A regional purchasing office buys for the training warehouses of public technical colleges. Students there learn to run an automated store, and the vehicles work among them all day. The office will tender for an autonomous mobile robot with a roller conveyor on top, which fetches totes from powered roller stations and delivers them to others.

The stations stand along both sides of one-way aisles and at their heads. At a side station the robot must arrive and leave forwards, as people follow behind it. Station heights differ from college to college. The floors are dry concrete, mopped weekly, with worn joints. Staff with ordinary tools do the servicing. The vehicle must satisfy ISO 3691-4.

| Need | Target or limit |
|---|---|
| Volume | 100 a year |
| Load | one 600 x 400 mm tote, 50 kg |
| Station roller tops | 825 to 865 mm above the floor |
| Gap to the station's end | 20 to 40 mm |
| Tote crosses, either way | 6 s at most |
| Travel speed | 1 m/s at least |
| Stop for a person ahead, from full speed | 1 m at most |
| Plan size in travel | 1,150 x 800 mm at most |
| Empty mass | 250 kg at most |
| Floor joints and dips | up to 4 mm |
| Work on one charge | 8 h at 150 W mean, 48 V |
| Recharge | 3 h at most |
| Stop button | within 800 mm from any side |
| Hand rested on top surfaces | 100 N |
| Price | 40,000 euros at most |

## Design

**What the brief asks of the machine**

At the limits the robot weighs 250 kg, 300 kg with a tote. The hardest moment for balance is a hand-over at an aisle's head. With the tote's weight taken right at the lane's end, 481 mm from the centre, it tips the frame about the pivots of the rocking beams described below, 130 mm ahead of the centre, with 490 N x 0.351 m = 172 N m. A 190 kg robot with its weight in the middle resists with 1,864 N x 0.130 m = 242 N m.

**Serving three sides without backing**

A lane fixed lengthwise serves the head of an aisle, but at a side station the robot would have to spin, nose in and back out. A lane fixed crosswise serves both sides but not the head. I therefore put the lane on a turntable, and the turntable on a lift. The lane needs only one open end, and a fixed end stop closes the other.

A round pedestal brings the rollers from the deck to 815 mm, and 60 mm of lift takes them to 875 mm. The pedestal is a 139.7 x 4 tube with four gussets. A tote on the first roller bends it with 490 N x 0.41 m = 201 N m, under 4 MPa in the tube. Its bore carries the top's one cable.

**Keeping the driven wheels on the floor**

Sprung drive wheels between fixed castors press with a force that doesn't follow the load. Instead, each side has a rocking beam with the drive wheel at one end and a castor at the other; two more castors stand at the rear. By levers, the drive wheels carry 0.72 x 0.49, about 35% of the weight, loaded or empty. A wheel can drop 4.5 mm and rise 6.8 mm against the frame.

At 300 kg that is 1,040 N on the tyres, or 520 N of grip at a friction of 0.5. Braking at 1 m/s² takes 300 N, or 13.5 N m per 180 mm wheel. A 400 W servo gives 1.27 x 20 x 0.9 = 23 N m through a 20:1 reducer, and 1.2 m/s needs about 2,550 of its 3,000 rpm. The reducer's own flange bearings carry the wheel.

**A lift that stays upright under a tall top**

A single central screw would leave the overturning moment to its guides. Four 20 x 5 ball screws, 340 mm apart, take the 201 N m as about 300 N each. One toothed belt links them, so they can't run apart. Two guide rods take the side forces. Less than 200 kg is raised, tote included. That is far below the drive's 6 kN, but the motor is the wheels' type, which saves a spare part.

The floor plate bends under load, so a tie plate joins the heads of the four screw supports. The supports' seats are milled in one set-up after the chassis is welded.

**Turning among people**

A slewing ring with 140 teeth, a 20-tooth pinion and a 40:1 reducer give 0.64 x 280 x 0.8 = 143 N m. Turning a loaded top takes far less, so the drive safely limits the torque to 75 N m, which is 136 N at a corner of the conveyor.

A looped cable would allow 90° each way, but it would have to twist and stretch inside the lift. A slip ring with 14 poles removes that, and the base can spin under a standing top.

**Moving and holding the tote**

Eleven 50 mm rollers at 82 mm pitch keep at least seven under a tote. One motor roller in the middle drives the others by round belts; several motor rollers would cost more and add nothing at 50 kg. It gives 2.42 / 0.025 = 97 N. Reaching 0.3 m/s in half a second takes 30 N, and rolling about 25 N.

The guides stand 412 mm apart, 6 mm clear of each side of the tote, and open by 19 mm each at the entry. Braking would throw the tote out of the open end, so a blade rises 42 mm above the rollers, and the tote is parked against it before travel.

**Seeing forwards, feeling backwards**

A scanner and a small camera look ahead. A second scanner would strain the price, so reverse is held to 0.1 m/s behind pressure-sensitive strips. At 1.7 m/s² the robot then stops in 3 mm, plus 6 mm of delay and 3 mm to switch: 12 of the strip's 15 mm of travel. The conveyor's far end overhangs the base, so it has three strips of its own. Two stop buttons sit in the front fascia and two on opposite corners of the conveyor.

**Energy and cables**

Eight hours at 150 W take 1.2 kWh; a 48 V, 30 Ah pack holds 1.44 kWh. At 15 A it fills in two hours, through copper bars in the nose or a hand socket at the rear. The base's cables lie in two ducts or are tied to plates and rails. Leads to the lift hang in loops. Sheet guards keep the tyres' spray off the electrics.

**Making a hundred a year**

The price leaves no room for injection moulds for skin and housings at this volume; only the tyres are moulded, onto turned hubs. Chassis, conveyor and brackets are laser-cut steel, bent, welded or screwed. The lift carriage and the platter are aluminium plate, which keeps the mass down. The top cover is ABS drawn over one tool, so its walls have 3° of draft. The fascias are flat ABS bent hot over a shared form, which limits them to facets and plain bends. Small housings are sintered from PA12 powder and need no draft. Motors, reducers, ball screws, slewing ring, rollers, castors and battery are bought.

**Building and servicing it**

The welded chassis receives castors, rockers and wheels, then lift supports and electrics, then belt, carriage and turntable. The top frame, battery, skin and pedestal follow. The conveyor is built on the bench and goes on with four screws, reached between rollers, and one plug; its side housings follow.

Side panels and fascias come off with the top cover in place. The wheels lie behind the panels, and the battery slides out at the rear. A new lift belt is the bad job: conveyor, pedestal, cover and carriage must come off first. Whether staff manage it with ordinary tools must be tried.

**Check against the brief**

- Load: the drives and the tipping balance suffice for 50 kg; a loaded trial is to follow.
- Station height: met, 815 to 875 mm.
- Gap: to be tested; it depends on docking accuracy. At an aisle's head the scanner's docking field reaches 100 mm past the lane's end, so the station's feet must stand back at least that far.
- Three sides, leaving forwards: to be tested, with a catch. The lane's end reaches 481 mm, but the turning top sweeps a radius of 570 mm. It must turn clear of the station, and the robot then creeps alongside. The scanner's field is then as wide as that sweep, so here too the station's feet must stand back, by about 90 mm from the lane's end. Whether the colleges' stations allow these setbacks must be asked of the office; its answer isn't in yet. At an aisle's head it must back off slowly.
- Crossing: met outwards by calculation, about 5 s: 2.8 s for 0.84 m at 0.3 m/s, 0.5 s to start and stop, and 1.7 s for the blade. Inwards the tote overruns the blade and runs back against it, which adds 0.5 s and the overrun twice. The control must keep the overrun under 70 mm to stay within 6 s.
- Speed: met, 1.2 m/s.
- Stopping: 0.72 m on the ramp plus about 0.07 m of delay; to be tested.
- Plan size: met in travel, about 1,015 x 700 mm over the strips with the top 1.5° askew, as drawn. With the lane turned across, the top is 987 mm wide. That exceeds 800 mm while it creeps along a side station; whether the limit holds there is a question still open with the buyer.
- Mass: the budget is 190 kg, but the sum of the pieces comes nearer 215 kg. Both pass; to be weighed.
- Floor: 4 mm is within the rockers' travel, but not yet shown to be passable from standstill. Lifting both front castors over such an edge takes about 460 N of the 520 N of dry grip. Try it loaded, also after mopping; larger castors would ease it. A rear castor may lift briefly.
- Running time: met with a new pack, 1.44 kWh against 1.2 kWh. Below 83% of its capacity the pack falls short and must be replaced.
- Recharge: met by calculation, 2 h.
- Stop buttons: met, about 640 mm at the worst corner.
- Hand load, mopped floors and ISO 3691-4: to be tested.
- Price: not costed. The single motor roller, the single scanner, the shared motor type and a skin without injection moulds serve it.

design.py (build123d, millimetres) builds the pieces and their assembly, and ends with product, the parts list, where each made piece names the folder of its shop programs. Its other words: bodies: what moves as one, the first standing still; joins: how the copies of a body hold; joints: a tree, each at 0 in the pose drawn; stops: copies that meet at the end of a range; couples: gears, screws, belts and cables; rolls: how it runs on the floor; cables: drawn only; order: each copy with the way it comes from, and how far; show: about six seconds of the product at work; along: threaded on before the wire is fixed; bends: pressed aside as the other moves; carries: the load of its use; yearly: how many are made in a year; spec: the ratings, loads, sizes and flows of such a product; drives: what moves each axis; tools: tool points with their payload. Part 1 of 5:

FILE: design.py
"""Under-rack AMR with a tote roller conveyor on its lifting turntable. x runs across the lane, the scanner's end faces -y."""

import functools
import math

from build123d import *


# ---- Standard sizes
CLEAR = {3: 3.4, 4: 4.5, 5: 5.5, 6: 6.6, 8: 9, 10: 11}  # ISO 273 clearance holes
PITCH = {3: 0.5, 4: 0.7, 5: 0.8, 6: 1, 8: 1.25, 10: 1.5}  # ISO 261 coarse threads
CAP_HEAD = {3: 5.5, 4: 7, 5: 8.5, 6: 10, 8: 13, 10: 16}  # ISO 4762
BUTTON_HEAD = {3: 5.7, 4: 7.6, 5: 9.5, 6: 10.5, 8: 14}  # ISO 7380
SUNK_HEAD = 2.24  # ISO 10642 head, in thread diameters
HEX_KEY = {3: 2.5, 4: 3, 5: 4, 6: 5, 8: 6, 10: 8}
KEY_W, KEY_L, KEY_SEAT, KEY_WAY = 5, 20, 3, 2.3  # DIN 6885 A: depth in the shaft and in the hub
DOWEL_D, DOWEL_L, DOWEL_SEAT = 6, 16, 10  # ISO 2338, in blind holes
CLINCH = {4: (5.4, 7.9, 2), 5: (6.4, 8.7, 2), 6: (8.7, 11, 4)}  # self-clinching nuts: hole, body, height
RIVET_NUT_HOLE, RIVET_NUT_HEAD, RIVET_NUT_RISE, RIVET_NUT_L, RIVET_NUT_THREAD = 9, 9.9, 0.6, 13.9, 6.5  # M6, reduced head
LEAD_IN, PILOT_FIT = 0.5, 0.05
EDGE_BREAK = 0.3  # on the cut edges of plate and sheet that a hand meets
PLATE_T, WALL_T, BRACKET_T, SHEET_T, TRIM_T = 8, 5, 4, 3, 2  # steel plate and sheet

# ---- Skin of the base
BASE_W, BASE_L, BASE_H, GROUND_GAP = 682, 952, 300, 25
NOSE_W, FACET_ANGLE, SHOULDER_R, CREASE_R = 184, 25, 65, 40
SKIN_T, SKIN_TOP, SKIN_SEAM = 4, 247, 1.5  # the skin ends under the cover's rim, and comes off with the cover in place
COVER_LAP, COVER_H, COVER_DRAFT, COVER_WALL, COVER_BLEND = 6, 52, 3, 3.4, 16
COVER_BEVEL_W, COVER_BEVEL_H = 22, 16
COVER_SCREW_X, COVER_SCREW_Y, COVER_WELL_D, COVER_BOSS_D, COVER_BOSS_FLOOR = 305, 315, 20, 28, 5
PANEL_FOOT_Y, PANEL_HEAD_Y = 215, 270  # half lengths of the side panel
SKIN_SCREW_Z = 237
WING_SCREWS = [(288, SKIN_SCREW_Z), (238, 55)]
PANEL_SCREWS = [(-248, SKIN_SCREW_Z), (248, SKIN_SCREW_Z), (-175, 55), (175, 55)]
WINDOW_L, WINDOW_H, WINDOW_Z, WINDOW_LAP, WINDOW_T = 160, 60, 208, 6, 3
LAMP_AT, LAMP_Z, LAMP_TOP_L, LAMP_FOOT_L, LAMP_H = 126, 216, 120, 78, 36  # LAMP_AT and BUTTON_AT run along the facet
LAMP_DEPTH, LAMP_RIM, LAMP_SCREW_PITCH = 12, 4, 64
LAMP_BOARD_L, LAMP_BOARD_W = 76, 26
BUTTON_AT, BUTTON_Z, CUP_D, CUP_DEPTH, CUP_WALL, CUP_FLANGE_D = 94, 76, 68, 29, 3, 80  # a stop button's head stands proud by its travel, with a finger's room round it
SOUNDER_AT, SOUNDER_D, SOUNDER_H, SOUNDER_HOLE, SOUNDER_PCD = (212, 173), 36, 20, 4, 22
REAR_CUPS = [(BUTTON_AT, 104), (162, 152)]  # main switch and reset button, then charging socket and brake release
KEY_SLOT = (2, 9, 8)  # in the brake release's lock
DOCK_SWITCH, DOCK_SWITCH_AT = (36, 14, 16), (56, 121)  # behind the nose
SLOT_AT, SLOT_FOOT, SLOT_END_FOOT, SLOT_TOP, SLOT_BACK_Y, HOOD_WALL, HOOD_LIP = 121, 134, 154, 172, 420, 3, 9
HOOD_TAB = 15  # the hood ends square, this far past the slot
EYE_W, EYE_H, EYE_Z, EYE_BODY_H, EYE_DEPTH, EYE_SCREW_X = 30, 20, 199, 28, 26, 26
CONTACT_Z, CONTACT_W, CONTACT_H, CONTACT_LIP_T, CONTACT_BODY = 73, 118, 62, 4, (88, 52, 11)
CONTACT_SCREW_PITCH = (102, 40)
BAR_L, BAR_W, BAR_T, BAR_PITCH, BAR_SCREW_PITCH, BAR_PROUD = 78, 15, 12, 30, 50, 1
LABEL_W, LABEL_H, LABEL_Z, LABEL_T = 112, 27, 119, 0.5
LUG_W, LUG_PALM, LUG_OFFSET, LUG_H, LUG_WASHER = 9.5, 1.7, 10, 14, (5.3, 9, 1)  # cable lugs on the bars
BUMPER_H, BUMPER_T, BUMPER_RISE, BUMPER_EDGE_R, BUMPER_HALF = 15, 25, 7, 3.5, 300  # against an upright leg its tip leads cover and charging bars by 19 or more
REAR_BUMPER_H = 40  # no scanner looks back, so this strip also leads the fascia against a lying person, by 17
BUMPER_LEAD_AT, BUMPER_LEAD_HOLE = 150, 4
VENT_SLOT, VENT_PITCH, VENT_COUNT, VENT_Z = (60, 5), (75, 14), (2, 6), 165  # in the rear fascia

# ---- Stop buttons, IEC 60947-5-5 in 22.3 holes
STOP_HOLE, STOP_THREAD, STOP_COLLAR_D, STOP_COLLAR_H = 22.3, 22, 30, 10
STOP_HEAD_D, STOP_HEAD_H, STOP_RISE, STOP_TRAVEL, STOP_NECK, STOP_DEPTH = 40, 19, 32, 3, 13, 40
STOP_PLATE_D = 70  # spreads a blow under the housing's top
SOCKET_BORE, SOCKET_DEPTH, PLUG_D, PLUG_L = 18, 22, 26, 50  # round connectors in the same holes

# ---- Chassis
FLOOR_TOP = GROUND_GAP + PLATE_T
FRAME_X = BASE_W / 2 - SKIN_T
FLOOR_OUTLINE = [(238, 85), (FRAME_X, 85), (FRAME_X, 195), (222, 195), (140, 242), (140, 370), (200, 392), (210, 415), (90, 470)]  # its ends back the fascias
BAY_X, BAY_W, BAY_FLANGE, BAY_SCREW = 140, 70, 40, 23
RAIL, RAIL_WALL, SIDE_RAIL_WALL, RAIL_Z, RAIL_ACCESS = 30, 3, 2, 245, 10
SIDE_RAIL_X = FRAME_X - BRACKET_T - RAIL / 2
CROSS_RAIL_L = 2 * SIDE_RAIL_X + RAIL
SKIN_EAR, SKIN_EAR_Y = (62, 42), 268  # reaches down from a side rail to the upper skin screws
HOOP_R, HOOP_H = 308, 21.5  # bears the top cover round its opening
DUCT, DUCT_Y, DUCT_WALL, DUCT_SLOT, DUCT_PITCH = (RAIL, 400, 25), -40, 1.5, (8, 16), 20
GUARD_X, GUARD_W, GUARD_L, GUARD_TOP, GUARD_T, GUARD_FOOT, GUARD_SCREWS = 296, 70, 196, 192, 1.5, 13.5, (44, 107)
POST_FROM, POST_TO, POST_H = 97, 250, 80  # a wheel comes out between two posts
CASTOR_X, CASTOR_Y, CASTOR_H, CASTOR_D, CASTOR_W, CASTOR_TRAIL = 235, 295, 128, 100, 32, 38
CASTOR_PLATE, CASTOR_HOLES, CASTOR_PAD = (100, 85, 3), (80, 60), (110, 90)
CASTOR_WASHER = (8.4, 15, 1.6)
CASTOR_HUB, CASTOR_AXLE, FORK_T, RACE_D, RACE_H = 44, 10, 2.5, 64, 10
CASTOR_LEG_Y, CASTOR_LEG_W, CASTOR_BEND_R = 195, 72, 12

# ---- Wheel drives and rockers
WHEEL_D, WHEEL_W, WHEEL_X, TYRE_T, TYRE_EDGE, TYRE_CROWN = 180, 44, 290, 8, 3, 1
AXLE_Z = WHEEL_D / 2
HUB_RIM, HUB_WEB, HUB_SEAT, HUB_RECESS = 8, 10, -6, 4
WHEEL_PILOT, WHEEL_BORE, WHEEL_PCD, WHEEL_SCREWS = 63, 31.5, 50, 6  # ISO 9409-1-50 flange
GEAR_D, GEAR_FLANGE_D, GEAR_FLANGE_T, GEAR_PCD, GEAR_SCREWS, GEAR_BODY_L, GEAR_L = 90, 118, 8, 109, 8, 38, 68  # 90 mm flange reducer
ROCKER_X, ROCKER_T, ROCKER_EYE_R, PIVOT_Y = 252, 12, 64, 130
ROCKER_DROOP, ROCKER_RISE = 2, 3  # degrees; the horn meets its buffer with the nose still 12 off the floor
ROCKER_NECK, ROCKER_RELIEF_D, ROCKER_RELIEFS = (250, 96), 32, [(95, 42), (165, 42), (305, 80)]
TOE_W, TOE_R, CUSHION_FROM = 12, 2, 1  # the toe ends the rise on the floor plate; the buffer beside it bears from 1 degree on
BOSS_X, BOSS_D, BOSS_L, PIVOT_PLAY = 270, 36, 66, 1
PIN_D, PIN_FIT, PIN_HEAD_D, PIN_HEAD_H, PIN_TIP = 16, 0.04, 22, 4, 5
BUSH_D, BUSH_L, BUSH_FLANGE_D, BUSH_FLANGE_T = 22, 16, 28, 3
CHEEK_W, CHEEK_R, SET_SCREW = 56, 20, (5, 12)
CHEEK_GAP = BOSS_L + 2 * BUSH_FLANGE_T + PIVOT_PLAY
PIN_GRIP = CHEEK_GAP + 2 * ROCKER_T + 0.8
BUFFER_D, BUFFER_H, BUFFER_STUD, HORN_STUD, BUFFER_Y = 20, 15, 8, 18, 165
SERVO_W, SERVO_PILOT, SERVO_PCD, SERVO_SHAFT, SERVO_SHAFT_L, SERVO_FLANGE_T = 60, 50, 70, 14, 30, 8  # 60 mm servo flange
SERVO_400_L, SERVO_200_L, BRAKE_L, ENCODER_L, PLUG_H, ADAPTOR_W = 135, 105, 32, 22, 14, 62
ENCODER_PLUG, POWER_PLUG = 11, 34  # from a servo's rear end
WHEEL_RATIO, LIFT_RATIO, TURN_RATIO = 20, 10, 40

# ---- Lift
LIFT_STROKE, LIFT_OVERRUN = 60, 1
SCREW_XY, SCREW_D, SCREW_LEAD, SCREW_TOP, JOURNAL_D, JOURNAL_END = 170, 20, 5, 291, 15, 90
NUT_D, NUT_L, NUT_FLANGE_D, NUT_FLANGE_T, NUT_FLAT, NUT_PCD = 36, 51, 58, 10, 44, 47  # 20 x 5 flanged nut
THRUST_D, THRUST_W, THRUST_Z = 35, 11, 100  # bearing 7202
SEAT_DEPTH = 1.5  # the seats of the screw supports and guide columns are milled in one set-up after welding
SEAT_Z = FLOOR_TOP - SEAT_DEPTH
SUPPORT_D, SUPPORT_TOP, SUPPORT_BORE, SUPPORT_FOOT_D, SUPPORT_FOOT_T, SUPPORT_PCD = 56, 124, 30, 84, 10, 70
SUPPORT_H = SUPPORT_TOP - SEAT_Z
CAP_T, CAP_BORE, CAP_PCD, CAP_SPIGOT, CAP_GAP = 6, 29, 46, 2.2, 0.2
TIE_Z, TIE_HOLE, TIE_HOLE_R, TIE_NOTCH = SUPPORT_TOP + CAP_GAP + CAP_T, 306, 45, (144, 190)
TIE_RELIEF_X, TIE_RELIEF_W = 187, 76  # room for the wheel reducers as the rockers rise
TIE_SLOT, TIE_SLOT_ROWS, TIE_SLOT_PITCH = (3, 8), (160, 176), 80  # for cable ties
SLEEVE_D, LOCK_NUT_D, LOCK_NUT_H = 20, 21, 7
PULLEY_Z, PULLEY_L, PULLEY_D, PULLEY_TEETH, PULLEY_FLANGE_D, PULLEY_FLANGE_T = 137, 30, 46.6, 30, 51, 1.5  # HTD 5M
BELT_W, BELT_T, IDLER_D, IDLER_L = 25, 2, 32, 27
IDLER_X, IDLER_Y = (PULLEY_D + IDLER_D) / 2 + BELT_T, SCREW_XY + (PULLEY_D + IDLER_D) / 2 + BELT_T
LIFT_DRIVE_Y, LIFT_MOTOR_Z, LIFT_MOTOR_OFFSET, BELT_TAKE_UP = 258, 70, 53, 10
SADDLE_TOP, SADDLE_W, SADDLE_L, SADDLE_Y, SADDLE_FOOT, SADDLE_SCREWS = 130, 126, 96, 244, 18, (164, 40)
SMALL_GEAR_D, SMALL_PILOT, SMALL_PCD, SMALL_SHAFT, SHOULDER_D = 60, 40, 52, 14, 20  # 60 mm reducer
GUIDE_AT, GUIDE_D, GUIDE_SOCKET, GUIDE_COLUMN_D, GUIDE_FIT, GUIDE_STUD, GUIDE_THREAD = (117, 218), 20, 35, 36, 0.02, 20, 16
STOP_WASHER_D, STOP_WASHER_T, GUIDE_HOLE, STOP_WELL_D, STOP_LEDGE = 32, 7, 23, 34, 4  # the upper hard stop: each washer meets the floor of a well in the carriage, 12 MPa at the drive's peak
GUIDE_PILOT, GUIDE_PILOT_H, BUSH_CLOCK = 35, 3, 62
LM20 = (GUIDE_D, 32, 42, 54, 8, 43, 5)  # flanged ball bush: shaft, body, length, flange, its thickness, circle, holes (tapped)
CARRIAGE_Z, CARRIAGE_T, CARRIAGE_R, CARRIAGE_BORE, LOBE_R = 221, 15, 195, 126, 32
CARRIAGE_REACH, DRIVE_LOBE_W, CARRIAGE_SPOKE, CARRIAGE_HUB = 273, 76, 30, 88  # the skirt passes outside it
GUIDE_FOOT, GUIDE_TOP = CARRIAGE_Z - LM20[2] - LIFT_OVERRUN, CARRIAGE_Z + STOP_LEDGE + LIFT_STROKE + LIFT_OVERRUN
PROX_D, PROX_HOLE, PROX_L, PROX_GAP, PROX_NUT, HOME_R = 12, 12.5, 50, 2, (17, 4), 143  # M12 x 1 sensors
HOME_SENSOR_L, HOME_TARGET = 70, 8  # the safety switch reads the head of a screw under the platter
FLAG_X, FLAG_Y, FLAG_W, FLAG_L = -165, 85, 30, 81
LIMIT_EARLY, LIMIT_SET, LIMIT_TOP = 2, 6, 211  # each switch turns this far before its end of the stroke, and can be set in a slot
LIMIT_Z = [CARRIAGE_Z - FLAG_L + lift for lift in (LIMIT_EARLY, LIFT_STROKE - LIMIT_EARLY)]

# ---- Turntable
TURN = -1.5  # the top's heading
MODULE, RING_TEETH, PINION_TEETH, GEAR_FACE, BACKLASH = 3, 140, 20, 30, 0.25
RING_BORE, RING_RACE, RING_H, RING_DROP, RING_INNER_PCD, RING_OUTER_PCD, RING_SCREWS = 320, 363, 45, 8, 340, 386, 8
PINION_Y = MODULE * (RING_TEETH + PINION_TEETH) / 2
PINION_BORE, TURN_GEAR_L, TURN_NOSE_D, TURN_NOSE_L, TURN_PCD = 16, 74, 50, 28, 70  # the reducer's bearings reach up to the pinion
RING_Z = CARRIAGE_Z + CARRIAGE_T
PLATTER_Z, PLATTER_D, PLATTER_SPOKE, PLATTER_WINDOW = RING_Z + RING_H, 412, 60, (80, 172)
PINION_SEAT = PLATTER_Z - GEAR_FACE - CARRIAGE_Z
DECK_Z, DECK_D, DECK_T, DECK_GAP = PLATTER_Z + CARRIAGE_T, 556, 6, 4
DECK_SLOT, DECK_SLOT_R, DECK_SLOT_ANGLE = (56, 11), 255, 35
DECK_SLOT_DEPTH = 4.5  # blind, as pinion and guide rods pass under them
DECK_PCD, DECK_SCREWS, DECK_BORE = 90, 6, 44  # inside the column
SKIRT_H, SKIRT_T, RING_FLAT = LIFT_STROKE + 10, 1.5, 3  # under the raised deck it still reaches 14 into the cover
SLIP_D, SLIP_FOOT, SLIP_TOP, SLIP_FLANGE_D, SLIP_PCD = 56, 198, 276, 82, 70  # slip ring
SLIP_HEAD_D, SLIP_HEAD_TOP, SLIP_FLATS, SLIP_PLAY = 40, 304, 32, 0.8  # the platter drives its rotor by the flats; the lead's plug passes that hole
CONVEYOR_Z = 565
COLUMN_D, COLUMN_WALL = 139.7, 4
COLUMN_H = CONVEYOR_Z - PLATE_T - DECK_Z - DECK_T
GUSSET_R, GUSSET_TOE_R, GUSSET_TOE_H, GUSSET_KNEE_H = 125, 236, 8, 30
HEAD_PLATE, HEAD_BORE, HEAD_SCREWS = (260, 350), 116, (190, 246)  # a driver reaches the screws between two rollers

# ---- Conveyor; heights count from its underside
CONVEYOR_L, LANE_W, FRAME_H, FRAME_FLANGE = 962, 460, 285, 32
WEB_X, FRAME_END_Y = LANE_W / 2, CONVEYOR_L / 2 - TRIM_T
FRAME_FOOT_L, FRAME_FOOT_X, FRAME_WINDOW_Z, FRAME_WINDOW_H, FRAME_WINDOW_R = 640, 292, 112, 124, 15
FRAME_WINDOWS = [(-390, 120), (-185, 120), (215, 180), (395, 120)]  # middle and length
CABLE_WINDOW, EDGE_LAP, EDGE_T = FRAME_WINDOWS[1], 6, 2
PAN_L, PAN_H, PAN_SCREW_Z, PAN_SCREW_Y = 380, 40, 25, (-150, 0, 150)
PAN_T, PAN_RELIEF_D = WALL_T, 30  # the pan's corners carry the whole conveyor, so their reliefs are round
ROLLERS, ROLLER_PITCH, ROLLER_D, ROLLER_WALL, ROLLER_Z, ROLLER_PLAY = 11, 82, 50, 1.5, 225, 2
ROLLER_Y = [(k - ROLLERS // 2) * ROLLER_PITCH for k in range(ROLLERS)]
MOTOR_ROLLER = ROLLERS // 2
AXLE_D, AXLE_FLOAT, AXLE_HEX, AXLE_END, AXLE_PLAY, MOTOR_STUD_L = 15, 0.5, 11, 8, 0.3, 16  # sprung hexagon ends: pressed in, they let a roller out
DRIVE_HEAD_L, SPIGOT_L = 25, 15
CORD_D, GROOVE_D, GROOVE_W, GROOVES_AT = 5, 39, 6, (7, 18)  # round belts
TUBE_L = LANE_W - 2 * ROLLER_PLAY - DRIVE_HEAD_L
RAIL_FOOT, RAIL_W, RAIL_H, RAIL_NOSE, RAIL_CREST, RAIL_REBATE = 253, 24, 28, 13, 9, (3, 6)  # the guides stand 6 clear of each side of a 600 x 400 tote (ISO 3394)
RAIL_FROM, RAIL_TO, RAIL_LEAD_L, RAIL_LEAD_W, RAIL_SCREW_Y, RAIL_SCREW_Z = -476, 450, 150, 5, (-287, -41, 205, 430), 263
RAIL_END_SCREW_Y = -450  # its hole shows in the lead-in
HOUSING_X, HOUSING_H, HOUSING_T, HOUSING_CORNER_Y, HOUSING_END_X = 340, 321, 1.5, 335, 268
HOUSING_TAPER = math.degrees(math.atan2(HOUSING_X - HOUSING_END_X, CONVEYOR_L / 2 - HOUSING_CORNER_Y))
HOUSING_LIP_X, HOUSING_LIP_H, HOUSING_END_LIP_H, HOUSING_FOOT_X = 228, 17, 12, 262
HOUSING_SCREW_X, HOUSING_SCREW_Y = 278, (-260, 0, 260)
HANGER_Y, HANGER_W, HANGER_SCREW_X, HANGER_SCREW_Z = (-300, 20, 330), 20, 248, 311
GRILLE_SLOT, GRILLE_PITCH, GRILLE_COUNT, GRILLE_Z = (28, 5), (36, 13), (13, 6), 95
PULL_L, PULL_W, PULL_Y, PULL_Z, PULL_LAP = 88, 28, 250, 216, 4
TOP_STOP_X, TOP_STOP_Y = 290, 305
DISPLAY, DISPLAY_X, DISPLAY_Y, DISPLAY_SCREWS, DISPLAY_HOLE = (78, 120, 14), -281, 305, (50, 90), 34
END_FOOT, END_SILL, END_EAR_H, END_SCREW_X, END_SCREW_Z = 20, 232, 286, 248, (33, 217)
END_SLOT, END_SLOT_PITCH, END_SLOT_Z = (80, 5), (92, 48), 126
END_BUMPER_L, END_BUMPER_LEAD_X = 2 * (WEB_X + FRAME_FLANGE), 200  # the far end overhangs the base's facets, so it has safety edges of its own
CORNER_BUMPER_L, CORNER_BUMPER_AT, CORNER_LEAD_HOLE = 90, 47, 8  # along a housing's taper, from its end
STATION_EYE_Z, BARRIER, BARRIER_HOLES, BARRIER_Y = 265, (20, 31, 11), 24, (-360, 260)  # the far beam sees a tote wherever it stands between blade and end stop
BUFFER_BAR, BUFFER_BAR_Y, BUFFER_BAR_Z = (25, 30), 465, 260
BLADE_L, BLADE_H, BLADE_TOP, BLADE_STROKE = 254, 50, 242, 50
BLADE_Y = (ROLLER_Y[1] + ROLLER_Y[2]) / 2
BLADE_ROD_X, BLADE_ROD_D, BLADE_ROD_L, BLADE_STUD = 90, 12, 125, 15
LM12 = (BLADE_ROD_D, 21, 57, 42, 6, 32, CLEAR[4])  # long flanged bush
BRIDGE_TOP, BRIDGE_W, BRIDGE_H, BRIDGE_SCREW_Z, BRIDGE_SCREW_PITCH = 173, 84, 36, 148, 38
ACTUATOR, ACTUATOR_ROD_D, ACTUATOR_SCREW_PITCH = (32, 38, 120), 12, 46

# ---- Electrics: length, width, height, and the pitch of the screws
BATTERY, BATTERY_Y, BATTERY_LUGS, LUG_T = (256, 148, 200), 364, [(-70, -84), (70, -84), (-70, 84), (70, 84)], 4
BATTERY_STUD_D, BATTERY_STUD_NECK, BATTERY_STUD_H, BATTERY_STUD_PLAY = 16, 10, 8, 0.4
BATTERY_FORK, BATTERY_MOUTH, BATTERY_SOCKET, BATTERY_SOCKET_AT, BATTERY_HANDLE = (34, 36), 26, (30, 14, 40), (-100, 165), (16, 30, 124)
POWER_SOCKET, POWER_SOCKET_AT = (12, 36, 44), (36, 175)  # on the pack's right side, beside the main fuse
SERVO_DRIVE, CONVERTER, COMPUTER = (96, 132, 40, (76, 120)), (62, 116, 28, (44, 104)), (190, 86, 48, (178, 60))
CONTACTOR, FUSE_HOLDER, ROLLER_CARD = (76, 42, 60, (64, 0)), (28, 70, 36, (0, 58)), (52, 116, 22, (0, 104))
SAFETY_UNIT, SMALL_UNIT, EAR_T = (96, 104, 60, (64, 88)), (22, 70, 22, (0, 58)), 4
SERVO_DRIVE_AT, CONVERTER_AT, COMPUTER_Y = (74, 124), (84, -120), -345
FUSE_Z = 220  # the main fuse hangs on the right rear bay wall, level with the pack's plus lead
SMALL_FUSES_AT = [(x, 150) for x in (288, 312, 264)]  # the two branches, and the charging line
CONTACTOR_Y, SAFETY_Y, PRECHARGE_AT = (-67, -23, 21), -23, (-50, -16)  # from the rear castors' axes
IO_BOARD, IO_HOLES, BOARD_T, STANDOFF_H, STANDOFF_STUD = (90, 70), (82, 62), 1.6, 10, 6
BASE_BOARD_AT, TOP_BOARD_AT, ROLLER_CARD_AT, RELAY_AT, TOP_SOCKET_AT = (-276, 150), (45, 115), (-65, 115), (-106, 115), (0, 58)
CAMERA_HOLE, CAMERA_TOP, CAMERA_SPAN, CAMERA_STRAP_W, CAMERA_FOOT, CAMERA_SCREWS = 70, 118, 92, 40, 16, (24, 112)
CAMERA, CAMERA_HOLES = (44, 44, 32), 26
SCANNER_Y, SCANNER_Z, SCANNER_D, SCANNER_HOLES = 434, 112, 56, 40
NOSE_BRACKET_W, NOSE_SCREWS, TAIL_BRACKET_W, TAIL_BRACKET_H, TAIL_SCREW_X, TAIL_SCREW_Y = 150, (120, 445), 90, 50, 28, 454

ON_BASE = (Align.CENTER, Align.CENTER, Align.MIN)
HANGING = (Align.CENTER, Align.CENTER, Align.MAX)
SIDES = (-1, 1)


# ---- Features that many pieces share
def sin(angle):
    return math.sin(math.radians(angle))


def cos(angle):
    return math.cos(math.radians(angle))


def tan(angle):
    return math.tan(math.radians(angle))


def circle_of(diameter, count, start=0, centre=(0, 0)):
    """Points on a bolt circle."""
    return [(centre[0] + diameter / 2 * cos(start + 360 * k / count), centre[1] + diameter / 2 * sin(start + 360 * k / count)) for k in range(count)]


def grid_of(pitch, centre=(0, 0)):
    """The corners of a rectangle; two points if one pitch is 0."""
    return sorted({(centre[0] + i * pitch[0] / 2, centre[1] + j * pitch[1] / 2) for i in SIDES for j in SIDES})


def facing(origin, z_dir, x_dir=None):
    """A place whose z axis points along z_dir."""
    return Location(Plane(origin, x_dir or ((0, 1, 0) if abs(z_dir[0]) > 0.9 else (1, 0, 0)), z_dir))


def turned(*profile):
    """A solid of revolution about z, from (diameter, z) points."""
    return Solid.revolve(Face(Wire.make_polygon([(d / 2, 0, z) for d, z in profile])), 360, Axis.Z)


def drill(diameter, points, plane=Plane.XY, depth=None):
    """Holes square to a plane: through all, or reaching depth to either side of it."""
    with Locations(*[plane.location * Pos(*p) for p in points]):
        Hole(diameter / 2, depth)


def blind(diameter, depth, core, core_depth, places):
    """Tapped or reamed blind holes, with the drill's run-out and point, along -z of each place."""
    with Locations(*places):
        add(turned((0, 0), (diameter, 0), (diameter, -depth), (core, -depth), (core, -core_depth), (0, -core_depth - core / 2 / tan(59))), mode=Mode.SUBTRACT)


def tap_blind(size, depth, places):
    blind(size, depth, round(size - PITCH[size] + 0.01, 1), depth + 3 * PITCH[size], places)


def dowel_holes(points, z):
    blind(DOWEL_D, DOWEL_SEAT, DOWEL_D - 0.3, DOWEL_SEAT + 0.5, [Pos(x, y, z) for x, y in points])


def countersink(size, places, depth):
    with Locations(*places):
        add(turned((0, 0), (SUNK_HEAD * size, 0), (CLEAR[size], (CLEAR[size] - SUNK_HEAD * size) / 2), (CLEAR[size], -depth), (0, -depth)), mode=Mode.SUBTRACT)


def flange(at, out, toward, width, thickness, length=0, angle=90, radius=None):
    """Bends the sheet's edge, whose middle lies at `at` on the inner face, and runs on for length. The radius is one thickness unless given."""
    at, out, toward, radius = Vector(at), Vector(out), Vector(toward), radius or thickness
    hinge = Axis(at + toward * radius, out.cross(toward))
    revolve(Face.make_rect(width, thickness, Plane(at - toward * thickness / 2, hinge.direction, out)), hinge, angle)
    out, toward = out * cos(angle) + toward * sin(angle), toward * cos(angle) - out * sin(angle)
    leg = Plane(hinge.position - toward * radius, out, -toward)
    if length:
        add(Solid.make_box(length, width, thickness, leg.shift_origin(leg.from_local_coords((0, -width / 2)))))


def hat(width, height, length, foot, thickness):
    """A top-hat bracket standing on z = 0: width over its legs along x, and a foot outside each."""
    with Locations((0, 0, height)):
        Box(width - 4 * thickness, length, thickness, align=HANGING)
    for s in SIDES:
        flange((s * (width / 2 - 2 * thickness), 0, height - thickness), (s, 0, 0), (0, 0, -1), length, thickness, height - 4 * thickness)
        flange((s * width / 2, 0, 2 * thickness), (0, 0, -1), (s, 0, 0), length, thickness, foot)


def half_ring(inside, thickness, height):
    """A strip rolled to half a ring, open toward +y; its upper edge lies on z = 0."""
    with Locations((0, -inside, 0)):
        Box(RING_FLAT, thickness, height, align=(Align.CENTER, Align.MAX, Align.MAX))
    for s in SIDES:
        flange((s * RING_FLAT / 2, -inside, -height / 2), (s, 0, 0), (0, 1, 0), height, thickness, radius=inside - RING_FLAT / 2)


def gear_outline(teeth, backlash=BACKLASH):
    """Involute teeth of 20 degrees, one of them centred on +x."""
    pitch_r = MODULE * teeth / 2
    base_r, root_r, tip_r = pitch_r * cos(20), pitch_r - 1.25 * MODULE, pitch_r + MODULE
    roll = lambda r: math.degrees(math.tan(a := math.acos(min(base_r / r, 1))) - a)
    half = lambda r: 90 / teeth - math.degrees(backlash / 2 / pitch_r) + roll(pitch_r) - roll(r)
    point = lambda r, angle: Vector(r * cos(angle), r * sin(angle))
    low_r, edges = max(base_r, root_r), []
    for k in range(teeth):
        middle, following = 360 * k / teeth, 360 * (k + 1) / teeth
        for s in SIDES:
            edges.append(Edge.make_three_point_arc(*[point(r, middle + s * half(r)) for r in (low_r, pitch_r, tip_r)]))
        edges.append(Edge.make_three_point_arc(*[point(tip_r, middle + s * half(tip_r)) for s in (-1, 0, 1)]))
        start, end = point(low_r, middle + half(low_r)), point(low_r, following - half(low_r))
        feet = [p.normalized() * root_r for p in (start, end)]
        if low_r > root_r:  # radial flanks below the base circle
            edges += [Edge.make_line(start, feet[0]), Edge.make_line(feet[1], end)]
        edges.append(Edge.make_line(*feet))
    return Face(Wire(edges))


def keyway(bore, length):
    """The keyway of a hub that stands on z = 0, toward +x."""
    with BuildSketch() as section:
        RectangleRounded(bore / 2 + KEY_WAY, KEY_W, LEAD_IN, align=(Align.MIN, Align.CENTER))
    extrude(section.sketch, amount=length, mode=Mode.SUBTRACT)


def key_seat(diameter, z):
    """The key's seat in a shaft along z, toward +x."""
    with BuildSketch(Plane((diameter / 2 - KEY_SEAT, 0, z), (0, 0, 1), (1, 0, 0))) as seat:
        SlotOverall(KEY_L, KEY_W)
    extrude(seat.sketch, amount=KEY_W, mode=Mode.SUBTRACT)


# ---- Skin of the base
def base_plan(grow=0):
    """The base from above, grown outward: straight sides, round shoulders and a bow of three facets at each end."""
    side, nose, flat = BASE_W / 2 + grow, BASE_L / 2 + grow, NOSE_W / 2 + grow * tan(FACET_ANGLE / 2)
    shoulder = nose - (side - flat) * tan(FACET_ANGLE)
    half = [(side, shoulder), (flat, nose), (-flat, nose), (-side, shoulder)]
    with BuildSketch(mode=Mode.PRIVATE) as plan:
        Polygon(*half, *[(-x, -y) for x, y in half], align=None)
        fillet([v for v in plan.vertices() if abs(v.X) > side - 1], SHOULDER_R + grow)
        fillet([v for v in plan.vertices() if abs(v.Y) > nose - 1], CREASE_R + grow)
    return plan.sketch


def facet(side, along, z):
    """A place on the near fascia's outer face: z points outward, y up."""
    return facing((side * (NOSE_W / 2 + along * cos(FACET_ANGLE)), along * sin(FACET_ANGLE) - BASE_L / 2, z),
                  (side * sin(FACET_ANGLE), -cos(FACET_ANGLE), 0), (cos(FACET_ANGLE), side * sin(FACET_ANGLE), 0))


NOSE = Plane.XZ.offset(BASE_L / 2)


def cover_body(inset=0, below=0):
    """The top cover as a solid, rim on z = 0; with inset, the room inside it, carried on below the rim."""
    bevel = math.degrees(math.atan2(COVER_BEVEL_H, COVER_BEVEL_W))
    rim = COVER_LAP - inset / cos(COVER_DRAFT)
    knee = COVER_H - COVER_BEVEL_H - inset * (cos(bevel) - sin(bevel) * tan((90 - COVER_DRAFT - bevel) / 2))
    top = COVER_H - inset
    with BuildPart(mode=Mode.PRIVATE) as body:
        extrude(Pos(0, 0, -below) * base_plan(rim + below * tan(COVER_DRAFT)), amount=knee + below, taper=COVER_DRAFT)
        extrude(body.faces().sort_by(Axis.Z)[-1], amount=top - knee, taper=90 - bevel)
        fillet([e for e in body.edges() if e.bounding_box().size.Z < 0.01 and e.center().Z > 1], COVER_BLEND - inset)
    return body.part


def make_top_cover():
    with BuildPart() as cover:
        add(cover_body())
        add(cover_body(COVER_WALL, 1), mode=Mode.SUBTRACT)
        drill(DECK_D + 2 * DECK_GAP, [(0, 0)])
        drill(COVER_WELL_D, grid_of((2 * COVER_SCREW_X, 2 * COVER_SCREW_Y)))
    return cover.part


def make_cover_boss():
    height = BASE_H - COVER_WALL - RAIL_Z - RAIL
    with BuildPart() as boss:
        Cylinder(COVER_BOSS_D / 2, height, align=ON_BASE)
        with Locations((0, 0, height)):
            CounterBoreHole(CLEAR[6] / 2, COVER_WELL_D / 2, height - COVER_BOSS_FLOOR)
        Cylinder(RIVET_NUT_HEAD / 2 + 0.5, RIVET_NUT_RISE, align=ON_BASE, mode=Mode.SUBTRACT)
    return boss.part


def side_panel_outline(grow=0):
    with BuildSketch(mode=Mode.PRIVATE) as outline:
        Polygon((-PANEL_FOOT_Y - grow, GROUND_GAP), (PANEL_FOOT_Y + grow, GROUND_GAP), (PANEL_HEAD_Y + grow, SKIN_TOP), (-PANEL_HEAD_Y - grow, SKIN_TOP), align=None)
    return outline.sketch


def lamp_outline(grow=0):
    with BuildSketch(mode=Mode.PRIVATE) as outline:
        Polygon((-LAMP_FOOT_L / 2, -LAMP_H / 2), (LAMP_FOOT_L / 2, -LAMP_H / 2), (LAMP_TOP_L / 2, LAMP_H / 4), (LAMP_TOP_L / 2, LAMP_H / 2),
                (-LAMP_TOP_L / 2, LAMP_H / 2), (-LAMP_TOP_L / 2, LAMP_H / 4), align=None)
        fillet(outline.vertices(), LAMP_RIM + 1)
        if grow:
            offset(amount=grow)
    return outline.sketch


def fascia_band(cups):
    """What both fascias share: the bent band, with the openings for lamps and cups, and the wings' screws."""
    with BuildPart(mode=Mode.PRIVATE) as band:
        extrude(Pos(0, 0, GROUND_GAP) * base_plan(), amount=SKIN_TOP - GROUND_GAP)
        extrude(base_plan(-SKIN_T), amount=BASE_H, mode=Mode.SUBTRACT)
        split(bisect_by=Plane.XZ, keep=Keep.TOP)
        extrude(Plane.YZ * side_panel_outline(SKIN_SEAM), amount=BASE_W, both=True, mode=Mode.SUBTRACT)
        for s in SIDES:
            extrude(facet(s, LAMP_AT, LAMP_Z) * lamp_outline(), amount=-SKIN_T, mode=Mode.SUBTRACT)
            for at in cups:
                drill(CUP_D, [(0, 0)], Plane(facet(s, *at)), SKIN_T)
        drill(BUMPER_LEAD_HOLE, [(0, 0)], Plane(facet(1, BUMPER_LEAD_AT, GROUND_GAP + BUMPER_H / 2)), SKIN_T)
        countersink(4, [facing((s * BASE_W / 2, -y, z), (s, 0, 0)) for s in SIDES for y, z in WING_SCREWS], SKIN_T)
    return band.part


def make_front_fascia():
    past_crease = CREASE_R * tan(FACET_ANGLE / 2) + 1
    with BuildPart() as fascia:
        add(fascia_band([(BUTTON_AT, BUTTON_Z)]))
        with BuildSketch(NOSE):
            with Locations((0, (SLOT_FOOT + SLOT_TOP) / 2)):  # the scanner's slot
                Rectangle(NOSE_W, SLOT_TOP - SLOT_FOOT)
            with Locations((0, EYE_Z)):
                RectangleRounded(EYE_W + 1, EYE_H + 1, 3)
            with Locations((0, CONTACT_Z)):
                RectangleRounded(CONTACT_BODY[0] + 1, CONTACT_BODY[1] + 1, 2)
        extrude(amount=-2 * SKIN_T, mode=Mode.SUBTRACT)
        for s in SIDES:
            with BuildSketch(facet(s, 0, 0)):
                Polygon(*[(s * u, z) for u, z in ((-past_crease, SLOT_FOOT), (past_crease, SLOT_FOOT), (SLOT_AT, SLOT_END_FOOT), (SLOT_AT, SLOT_TOP), (-past_crease, SLOT_TOP))][::s], align=None)
            extrude(amount=-3 * SKIN_T, mode=Mode.SUBTRACT)
        drill(CLEAR[4], grid_of(CONTACT_SCREW_PITCH, (0, CONTACT_Z)), NOSE, SKIN_T)
        drill(SOUNDER_HOLE, [(0, 0)] + circle_of(SOUNDER_PCD, 6), Plane(facet(-1, *SOUNDER_AT)), SKIN_T)
    return fascia.part


def make_rear_fascia():
    with BuildPart() as fascia:
        add(fascia_band(REAR_CUPS))
        with BuildSketch(NOSE):
            with Locations((0, VENT_Z)), GridLocations(*VENT_PITCH, *VENT_COUNT):
                SlotOverall(*VENT_SLOT)
        extrude(amount=-SKIN_T, mode=Mode.SUBTRACT)
        countersink(4, [NOSE.location * Pos(s * TAIL_SCREW_X, FLOOR_TOP + TAIL_BRACKET_H - 12) for s in SIDES], SKIN_T)
    return fascia.part


def make_side_panel():
    with BuildPart() as panel:
        with BuildSketch() as face:
            add(side_panel_outline())
            fillet(face.vertices(), 4)
            with Locations((0, WINDOW_Z)):
                RectangleRounded(WINDOW_L, WINDOW_H, 4, mode=Mode.SUBTRACT)
        extrude(amount=SKIN_T)
        countersink(4, [Pos(y, z, SKIN_T) for y, z in PANEL_SCREWS], SKIN_T)
    return panel.part


def make_side_window():
    with BuildPart() as pane:
        with BuildSketch():
            RectangleRounded(WINDOW_L + 2 * WINDOW_LAP, WINDOW_H + 2 * WINDOW_LAP, WINDOW_LAP)
        extrude(amount=WINDOW_T)
    return pane.part


def make_lamp_lens():
    with BuildPart() as lens:
        extrude(lamp_outline(-0.3), amount=SKIN_T, dir=(0, 0, -1))
    return lens.part


def make_lamp_housing():
    with BuildPart() as housing:
        extrude(lamp_outline(LAMP_RIM), amount=TRIM_T, dir=(0, 0, -1))  # rim, bonded behind fascia and lens
        extrude(lamp_outline(-1), amount=LAMP_DEPTH, dir=(0, 0, -1))
        extrude(lamp_outline(-LAMP_RIM), amount=LAMP_DEPTH - TRIM_T, dir=(0, 0, -1), mode=Mode.SUBTRACT)
        with Locations((0, 0, -LAMP_DEPTH)):
            Box(LAMP_SCREW_PITCH - 12, LAMP_BOARD_W - 6, TRIM_T, align=ON_BASE, mode=Mode.SUBTRACT)  # the LEDs look through here
            with GridLocations(LAMP_SCREW_PITCH, 0, 2, 1):
                Cylinder(4, LAMP_DEPTH - 2, align=ON_BASE)
                Hole(1.15, LAMP_DEPTH - 3.5)
    return housing.part


def make_button_cup():
    with BuildPart() as cup:
        depth = CUP_DEPTH - SKIN_T
        add(turned((CUP_D, 0), (CUP_FLANGE_D, 0), (CUP_FLANGE_D, -TRIM_T), (CUP_D + 2 * CUP_WALL, -TRIM_T), (CUP_D + CUP_WALL, -depth - CUP_WALL),
                   (STOP_HOLE, -depth - CUP_WALL), (STOP_HOLE, -depth), (CUP_D - CUP_WALL, -depth)))
    return cup.part


def scanner_hood(side):
    """Half of the lining of the scanner's slot: sloping floor, back wall and ceiling."""
    front, back = -BASE_L / 2 + SKIN_T, -SLOT_BACK_Y
    eye_foot, tab_foot = EYE_Z - EYE_BODY_H / 2, SLOT_END_FOOT - HOOD_WALL
    with BuildPart() as hood:
        with BuildSketch(Plane.YZ):
            Polygon((front, SLOT_FOOT - HOOD_WALL), (back + HOOD_WALL, SLOT_END_FOOT - HOOD_WALL), (back + HOOD_WALL, SLOT_TOP + HOOD_WALL), (front, SLOT_TOP + HOOD_WALL), align=None)
        extrude(amount=side * BASE_W / 2, dir=(1, 0, 0))
        with BuildSketch(Plane.XY.offset(SLOT_TOP)):  # lip for the bond
            add(base_plan(-SKIN_T))
            add(base_plan(-SKIN_T - HOOD_WALL), mode=Mode.SUBTRACT)
            with Locations((side * BASE_W / 4, front)):
                Rectangle(BASE_W / 2, back + HOOD_WALL - front, align=(Align.CENTER, Align.MIN), mode=Mode.INTERSECT)
        extrude(amount=HOOD_LIP)
        with BuildSketch(facet(side, SLOT_AT + HOOD_TAB / 2, tab_foot) * Pos(0, 0, -SKIN_T)):  # end tab, into which back wall and lip run out
            Rectangle(HOOD_TAB, SLOT_TOP + HOOD_LIP - tab_foot, align=(Align.CENTER, Align.MIN))
        extrude(amount=-HOOD_WALL)
        with Locations((side * EYE_SCREW_X, front + EYE_DEPTH / 2, SLOT_TOP)):  # boss for the obstacle camera
            Cylinder(4.5, eye_foot - SLOT_TOP, align=ON_BASE)
        drill(2.3, [(side * EYE_SCREW_X, front + EYE_DEPTH / 2)], Plane.XY.offset(eye_foot), 9)
        with BuildSketch(Plane.YZ):
            Polygon((front, SLOT_FOOT), (back, SLOT_END_FOOT), (back, SLOT_TOP), (front, SLOT_TOP), align=None)
        extrude(amount=BASE_W, both=True, mode=Mode.SUBTRACT)
        with BuildSketch():  # room for the scanner, open to the rear
            with Locations((0, -SCANNER_Y + SCANNER_D / 2)):
                SlotCenterToCenter(SCANNER_D, SCANNER_D + 2, rotation=90)
        extrude(amount=SLOT_TOP, mode=Mode.SUBTRACT)
        extrude(base_plan(-SKIN_T), amount=BASE_H, mode=Mode.INTERSECT)
    return hood.part


def make_scanner_hood_left():
    return scanner_hood(-1)


def make_scanner_hood_right():
    with BuildPart() as hood:
        add(mirror(scanner_hood(-1), Plane.YZ, mode=Mode.PRIVATE))
    return hood.part


def make_contact_block():
    with BuildPart() as block:
        with BuildSketch():
            RectangleRounded(CONTACT_W, CONTACT_H, 4)
        extrude(amount=CONTACT_LIP_T)
        with BuildSketch():
            RectangleRounded(*CONTACT_BODY[:2], 2)
        extrude(amount=-CONTACT_BODY[2])
        with Locations((0, 0, CONTACT_LIP_T + BAR_PROUD)), GridLocations(0, BAR_PITCH, 1, 2):
            Box(BAR_L + 0.8, BAR_W + 0.6, BAR_T, align=HANGING, mode=Mode.SUBTRACT)
        with Locations((LUG_OFFSET / 2, 0, 0)), GridLocations(0, BAR_PITCH, 1, 2):  # the lugs bear on the bare copper
            Box(LUG_OFFSET + LUG_W + 2, LUG_W + 2, CONTACT_BODY[2], align=HANGING, mode=Mode.SUBTRACT)
        drill(CLEAR[4], grid_of(CONTACT_SCREW_PITCH) + grid_of((BAR_SCREW_PITCH, BAR_PITCH)))
    return block.part


def make_charging_bar():
    with BuildPart() as bar:
        Box(BAR_L, BAR_W, BAR_T, align=ON_BASE)
        tap_blind(4, 7, [facing((s * BAR_SCREW_PITCH / 2, 0, 0), (0, 0, -1)) for s in SIDES])
        tap_blind(5, 7, [facing((0, 0, 0), (0, 0, -1))])
    return bar.part


def make_cable_lug():
    with BuildPart() as lug:
        with BuildSketch():
            with Locations((LUG_OFFSET / 2 - 1, 0)):
                SlotOverall(LUG_OFFSET + LUG_W - 1, LUG_W)
            Circle(2.65, mode=Mode.SUBTRACT)
        extrude(amount=LUG_PALM)
        with Locations((LUG_OFFSET, 0, 0)):
            Cylinder(2.75, LUG_H, align=ON_BASE)
    return lug.part


def make_warning_plate():
    with BuildPart() as plate:
        with BuildSketch():
            RectangleRounded(LABEL_W, LABEL_H, 2)
        extrude(amount=LABEL_T)
    return plate.part


def make_bumper_strip(height):
    bow = [edge for edge in base_plan().edges() if edge.center().Y < -BASE_L / 4 and abs(edge.center().X) < BUMPER_HALF]
    path = Wire(bow)
    spare = (path.bounding_box().max.X - BUMPER_HALF) / cos(FACET_ANGLE) / path.length
    path = path.trim(spare, 1 - spare)
    inward = path % 0 * math.copysign(1, (path % 0).X)
    with BuildPart() as strip:
        with BuildSketch(Plane(path @ 0, (inward.Y, -inward.X, 0), -inward)) as section:  # the underside rises to the tip
            Polygon((0, 0), (BUMPER_T, BUMPER_RISE), (BUMPER_T, height), (0, height), align=None)
            fillet(section.vertices().group_by(Axis.X)[-1], BUMPER_EDGE_R)
        sweep(path=path)
    return strip.part


# ---- Chassis
SCREW_AXES = [(-SCREW_XY, -SCREW_XY), (SCREW_XY, -SCREW_XY), (SCREW_XY, SCREW_XY), (-SCREW_XY, SCREW_XY)]
GUIDE_AXES = [(s * GUIDE_AT[0], s * GUIDE_AT[1]) for s in SIDES]
SUPPORT_SCREWS = [p for axis in SCREW_AXES for p in circle_of(SUPPORT_PCD, 4, 0, axis)]
CAP_SCREWS = [p for axis in SCREW_AXES for p in circle_of(CAP_PCD, 4, 45, axis)]
SADDLE_FEET = grid_of(SADDLE_SCREWS, (0, -LIFT_DRIVE_Y))
BATTERY_FEET = [(x, BATTERY_Y + y) for x, y in BATTERY_LUGS]
SKIN_SCREWS = PANEL_SCREWS + [(s * y, z) for s in SIDES for y, z in WING_SCREWS]
LIMIT_BRACKET_X = FLAG_X + 22
BRACKET_FEET = (grid_of(CAMERA_SCREWS) + grid_of((0, 16), (LIMIT_BRACKET_X - 17, FLAG_Y)) + grid_of((NOSE_SCREWS[0], 0), (0, -NOSE_SCREWS[1]))
                + grid_of((2 * TAIL_SCREW_X, 0), (0, TAIL_SCREW_Y)))
GUARD_FEET = [p for s in SIDES for p in grid_of((GUARD_SCREWS[0], 0), (s * GUARD_X, GUARD_SCREWS[1]))]
UNIT_FEET = ([p for s in SIDES for p in grid_of(SERVO_DRIVE[3], (s * SERVO_DRIVE_AT[0], SERVO_DRIVE_AT[1]))]
             + [p for s in SIDES for p in grid_of(CONVERTER[3], (s * CONVERTER_AT[0], CONVERTER_AT[1]))]
             + grid_of(COMPUTER[3], (0, COMPUTER_Y)) + [p for at in SMALL_FUSES_AT for p in grid_of(SMALL_UNIT[3], at)])
SHELF_FEET = {-1: grid_of(SAFETY_UNIT[3], (0, SAFETY_Y)), 1: [p for y in CONTACTOR_Y for p in grid_of(CONTACTOR[3], (0, y))] + grid_of(SMALL_UNIT[3], PRECHARGE_AT)}


def make_floor_plate():
    half = [(x, -y) for x, y in FLOOR_OUTLINE[::-1]] + FLOOR_OUTLINE
    with BuildPart() as floor:
        with BuildSketch() as outline:
            Polygon(*half, *[(-x, -y) for x, y in half], align=None)
            fillet([v for v in outline.vertices() if abs(v.X) < FRAME_X - 1], PLATE_T)
        extrude(amount=PLATE_T)
        drill(CAMERA_HOLE, [(0, 0)])
        with Locations(*[(x, y, PLATE_T) for x, y in SCREW_AXES]):  # a socket reaches each lock nut through its seat
            CounterBoreHole(SUPPORT_BORE / 2, SUPPORT_FOOT_D / 2, SEAT_DEPTH)
        drill(GUIDE_PILOT, GUIDE_AXES, Plane.XY.offset(PLATE_T), SEAT_DEPTH)
        drill(6, SUPPORT_SCREWS + SADDLE_FEET + BATTERY_FEET + grid_of((2 * ROCKER_X, 0), (0, -BUFFER_Y)))
        drill(4, BRACKET_FEET + GUARD_FEET + UNIT_FEET)
        drill(3, grid_of(IO_HOLES, BASE_BOARD_AT))
        countersink(8, [facing((x, y, 0), (0, 0, -1)) for x, y in GUIDE_AXES], PLATE_T)
    return floor.part

def make_bay_wall():
    height = RAIL_Z - FLOOR_TOP
    with BuildPart() as wall:
        Box(WALL_T, BAY_W, height - 2 * WALL_T, align=(Align.MAX, Align.CENTER, Align.MIN))
        flange((0, 0, height - 2 * WALL_T), (0, 0, 1), (1, 0, 0), BAY_W, WALL_T, BAY_FLANGE - WALL_T)
        drill(5, [(BAY_SCREW, 0)])
        drill(BAY_W / 2, [(0, 0.7 * height)], Plane.YZ)  # cable way
        drill(4, grid_of(FUSE_HOLDER[3][::-1], (0, FUSE_Z - FLOOR_TOP)), Plane.YZ)  # any of the four walls can take the main fuse
    return wall.part


def make_side_post():
    """Holds side panel and fascia beside a wheel; origin under the axle, on the floor plate."""
    with BuildPart() as post:
        with BuildSketch() as outline:
            with Locations((POST_FROM, 0)):
                Rectangle(POST_TO - POST_FROM, POST_H, align=Align.MIN)
            fillet(outline.vertices().group_by(Axis.Y)[-1], 12)
        extrude(amount=WALL_T / 2, both=True)
        drill(PIN_HEAD_D + 6, [(PIVOT_Y, AXLE_Z - FLOOR_TOP)])  # the pivot pin goes in through here
        drill(4, [(y, z - FLOOR_TOP) for y, z in PANEL_SCREWS + WING_SCREWS if y > 0 and z < SKIN_SCREW_Z])
    return post.part


def make_pivot_cheek():
    with BuildPart() as cheek:
        with BuildSketch():
            Circle(CHEEK_R)
            with Locations((0, FLOOR_TOP - AXLE_Z)):
                Rectangle(CHEEK_W, PLATE_T, align=(Align.CENTER, Align.MIN))
            with BuildLine():
                Polyline((-CHEEK_R, 0), (-CHEEK_W / 2, FLOOR_TOP - AXLE_Z + PLATE_T), (CHEEK_W / 2, FLOOR_TOP - AXLE_Z + PLATE_T), (CHEEK_R, 0), close=True)
            make_face()
        extrude(amount=ROCKER_T / 2, both=True)
        drill(PIN_D, [(0, 0)])
        drill(SET_SCREW[0], [(0, 0)], Plane.XZ.offset(-CHEEK_R), CHEEK_R)  # a set screw keeps the pin from turning
    return cheek.part


def castor_bracket(feet):
    """The right rear castor's shelf and its leg; origin on the swivel axis, at the castor's plate."""
    leg_x, bend_y = (CASTOR_PAD[0] - CASTOR_LEG_W) / 2, CASTOR_LEG_Y + CASTOR_BEND_R - CASTOR_Y
    with BuildPart(mode=Mode.PRIVATE) as bracket:
        with BuildSketch():
            Polygon((leg_x + CASTOR_LEG_W / 2, bend_y), (leg_x + CASTOR_LEG_W / 2, CASTOR_PAD[1] / 2 + 5), (BAY_X - CASTOR_X, CASTOR_PAD[1] / 2 + 5),
                    (BAY_X - CASTOR_X, -CASTOR_PAD[1] / 2), (-CASTOR_PAD[0] / 2, bend_y + 2 * PLATE_T), (leg_x - CASTOR_LEG_W / 2, bend_y + PLATE_T), (leg_x - CASTOR_LEG_W / 2, bend_y), align=None)
        extrude(amount=PLATE_T)
        flange((leg_x, bend_y, 0), (0, -1, 0), (0, 0, -1), CASTOR_LEG_W, PLATE_T, CASTOR_H - CASTOR_BEND_R - FLOOR_TOP, radius=CASTOR_BEND_R)
        drill(8, grid_of(CASTOR_HOLES))
        drill(4, feet)
    return bracket.part


def make_castor_bracket_right():
    return castor_bracket(SHELF_FEET[1])


def make_castor_bracket_left():
    with BuildPart() as bracket:
        add(mirror(castor_bracket(SHELF_FEET[-1]), Plane.YZ, mode=Mode.PRIVATE))
    return bracket.part


def rail_tube(length, wall):
    with BuildSketch(Plane.YZ) as section:
        RectangleRounded(RAIL, RAIL, wall + 1)
        RectangleRounded(RAIL - 2 * wall, RAIL - 2 * wall, 1, mode=Mode.SUBTRACT)
    extrude(section.sketch, amount=length / 2, both=True)


def make_cross_rail():
    top, bottom = Plane.XY.offset(RAIL / 2), Plane.XY.offset(-RAIL / 2)
    with BuildPart() as rail:
        rail_tube(CROSS_RAIL_L, RAIL_WALL)
        drill(RAIL_ACCESS, grid_of((2 * (BAY_X + BAY_SCREW), 0)), top, RAIL_WALL)  # the frame screws bear on the lower wall
        drill(CLEAR[5], grid_of((2 * (BAY_X + BAY_SCREW), 0)), bottom, RAIL_WALL)
        drill(RIVET_NUT_HOLE, grid_of((2 * COVER_SCREW_X, 0)), top, RAIL_WALL)
        drill(RIVET_NUT_HOLE, grid_of((2 * ROCKER_X, 0)), bottom, RAIL_WALL)
    return rail.part


def make_side_rail():
    with BuildPart() as rail:
        rail_tube(2 * COVER_SCREW_Y - RAIL, SIDE_RAIL_WALL)
    return rail.part


def make_skin_ear():
    """Origin between its two screws."""
    with BuildPart() as ear:
        with BuildSketch():
            with Locations((0, SKIN_EAR[1] / 2 - 10)):
                RectangleRounded(*SKIN_EAR, 6)
        extrude(amount=BRACKET_T)
        drill(4, [(y - SKIN_EAR_Y, 0) for y, z in SKIN_SCREWS if y > 0 and z == SKIN_SCREW_Z])
    return ear.part


def make_cover_hoop():
    with BuildPart() as hoop:
        half_ring(HOOP_R, TRIM_T, HOOP_H)
    return hoop.part


def make_cable_duct():
    """Stuck on by its back, which lies on z = 0; drawn with its lid shut."""
    width, length, height = DUCT
    with BuildPart() as duct:
        Box(*DUCT, align=HANGING)
        with Locations((0, 0, -height / 2)):
            Box(width - 2 * DUCT_WALL, length, height - 2 * DUCT_WALL, mode=Mode.SUBTRACT)
            with GridLocations(0, DUCT_PITCH, 1, length // DUCT_PITCH - 1):
                Box(width, *DUCT_SLOT, mode=Mode.SUBTRACT)
    return duct.part


def make_wheel_guard():
    """An arch over a tyre, screwed down behind it; origin under the axle, on the floor plate."""
    t, half, height = GUARD_T, GUARD_L / 2, GUARD_TOP - FLOOR_TOP
    with BuildPart() as guard:
        with Locations((0, 0, height)):
            Box(GUARD_W, GUARD_L - 4 * t, t, align=HANGING)
        flange((0, 2 * t - half, height - t), (0, -1, 0), (0, 0, -1), GUARD_W, t, height - 2 * t)
        flange((0, half - 2 * t, height - t), (0, 1, 0), (0, 0, -1), GUARD_W, t, height - 4 * t)
        flange((0, half, 2 * t), (0, 0, -1), (0, 1, 0), GUARD_W, t, GUARD_FOOT)
        drill(CLEAR[4], grid_of((GUARD_SCREWS[0], 0), (0, GUARD_SCREWS[1])))
    return guard.part


# ---- Rockers, wheels and castors
def buffer_face(reach, z, swing):
    """The height, above the axle, of the rocker's face that meets a buffer when its castor has swung up so far."""
    return (z - AXLE_Z) * cos(swing) - (reach + BUFFER_D / 2 - 1 - PIVOT_Y) * sin(swing)


def toe_sole(reach):
    """A point of the toe's sole, which lies flat on the floor plate at the end of the rise."""
    return reach, (FLOOR_TOP - AXLE_Z) / cos(ROCKER_RISE) + (reach - PIVOT_Y) * tan(ROCKER_RISE)


def make_rocker():
    """Origin on the wheel's axle, x toward the castor."""
    seat, nose, toe = CASTOR_H + PLATE_T - AXLE_Z, CASTOR_Y + CASTOR_PAD[1] / 2 - 5, CASTOR_LEG_Y - TOE_W
    horn, heel = round(buffer_face(COVER_SCREW_Y, RAIL_Z - RIVET_NUT_RISE - BUFFER_H, ROCKER_DROOP), 1), round(buffer_face(BUFFER_Y, FLOOR_TOP + BUFFER_H, -CUSHION_FROM), 1)
    with BuildPart() as rocker:
        with BuildSketch() as outline:
            Polygon((0, heel), (toe, heel), toe_sole(toe), toe_sole(CASTOR_LEG_Y), (CASTOR_LEG_Y, seat), (nose + 5, seat), (nose + 5, horn), (COVER_SCREW_Y - BUFFER_D, horn), ROCKER_NECK,
                    (0, ROCKER_EYE_R - 4), align=None)
            fillet([v for v in outline.vertices() if 0 < v.X < nose and v.Y > 0], 6)
            fillet([v for v in outline.vertices() if v.X > PIVOT_Y and v.Y < 0], TOE_R)
            Circle(ROCKER_EYE_R)
        extrude(amount=ROCKER_T)
        drill(GEAR_D, [(0, 0)])
        drill(5, circle_of(GEAR_PCD, GEAR_SCREWS, 22.5))
        drill(BOSS_D + 0.4, [(PIVOT_Y, 0)])
        drill(ROCKER_RELIEF_D, ROCKER_RELIEFS)
    return rocker.part


def make_castor_pad():
    with BuildPart() as pad:
        with BuildSketch():
            RectangleRounded(*CASTOR_PAD, PLATE_T)
        extrude(amount=PLATE_T)
        drill(8, grid_of(CASTOR_HOLES))
    return pad.part


def make_pivot_boss():
    with BuildPart() as boss:
        Cylinder(BOSS_D / 2, BOSS_L, align=ON_BASE)
        Hole(BUSH_D / 2)
        chamfer(boss.edges().filter_by(GeomType.CIRCLE), LEAD_IN)
    return boss.part


def make_pivot_bush():
    with BuildPart() as bush:
        Cylinder(BUSH_FLANGE_D / 2, BUSH_FLANGE_T, align=ON_BASE)
        Cylinder(BUSH_D / 2, BUSH_L - BUSH_FLANGE_T, align=HANGING)
        Hole(PIN_D / 2)
    return bush.part


CLIP_16 = (15.2, 1.1, 1, 21)  # DIN 471: groove diameter and width, clip's thickness and outside


def make_pivot_pin():
    with BuildPart() as pin:
        Cylinder(PIN_HEAD_D / 2, PIN_HEAD_H, align=ON_BASE)
        Cylinder((PIN_D - PIN_FIT) / 2, PIN_GRIP + PIN_TIP, align=HANGING)
        chamfer([pin.edges().filter_by(GeomType.CIRCLE).sort_by(Axis.Z)[k] for k in (0, -1)], 2 * LEAD_IN)
        add(turned((CLIP_16[0], -PIN_GRIP), (PIN_HEAD_D, -PIN_GRIP), (PIN_HEAD_D, -PIN_GRIP - CLIP_16[1]), (CLIP_16[0], -PIN_GRIP - CLIP_16[1])), mode=Mode.SUBTRACT)
    return pin.part


@functools.cache
def make_circlip(groove, width, thickness, outside):
    with BuildPart() as clip:
        with BuildSketch():
            Circle(outside / 2 - 1)
            with Locations((0, groove / 2 + 1)):
                RectangleRounded(9, 5, 2)
            Circle(groove / 2, mode=Mode.SUBTRACT)
            Rectangle(2, outside, align=(Align.CENTER, Align.MIN), mode=Mode.SUBTRACT)
        extrude(amount=thickness)
    return clip.part


def make_rocker_buffer(stud):
    with BuildPart() as buffer:
        Cylinder(BUFFER_D / 2, BUFFER_H, align=ON_BASE)
        fillet(buffer.edges().sort_by(Axis.Z)[-1], 1)
        Cylinder(3, stud, align=HANGING)
    return buffer.part


def make_wheel_hub():
    rim = WHEEL_D - 2 * TYRE_T
    with BuildPart() as hub:
        Cylinder(rim / 2, WHEEL_W)
        with Locations((0, 0, HUB_SEAT - HUB_RECESS)):
            Cylinder(rim / 2 - HUB_RIM, WHEEL_W, align=HANGING, mode=Mode.SUBTRACT)
            Cylinder(WHEEL_PILOT / 2, HUB_RECESS, align=ON_BASE, mode=Mode.SUBTRACT)  # centres the wheel on the reducer's flange
        with Locations((0, 0, HUB_SEAT + HUB_WEB)):
            Cylinder(rim / 2 - HUB_RIM, WHEEL_W, align=ON_BASE, mode=Mode.SUBTRACT)
        Hole(WHEEL_BORE / 2)
        chamfer(hub.edges().filter_by(GeomType.CIRCLE).group_by(SortBy.RADIUS)[1].sort_by(Axis.Z)[0], LEAD_IN)
        drill(CLEAR[6], circle_of(WHEEL_PCD, WHEEL_SCREWS))
    return hub.part
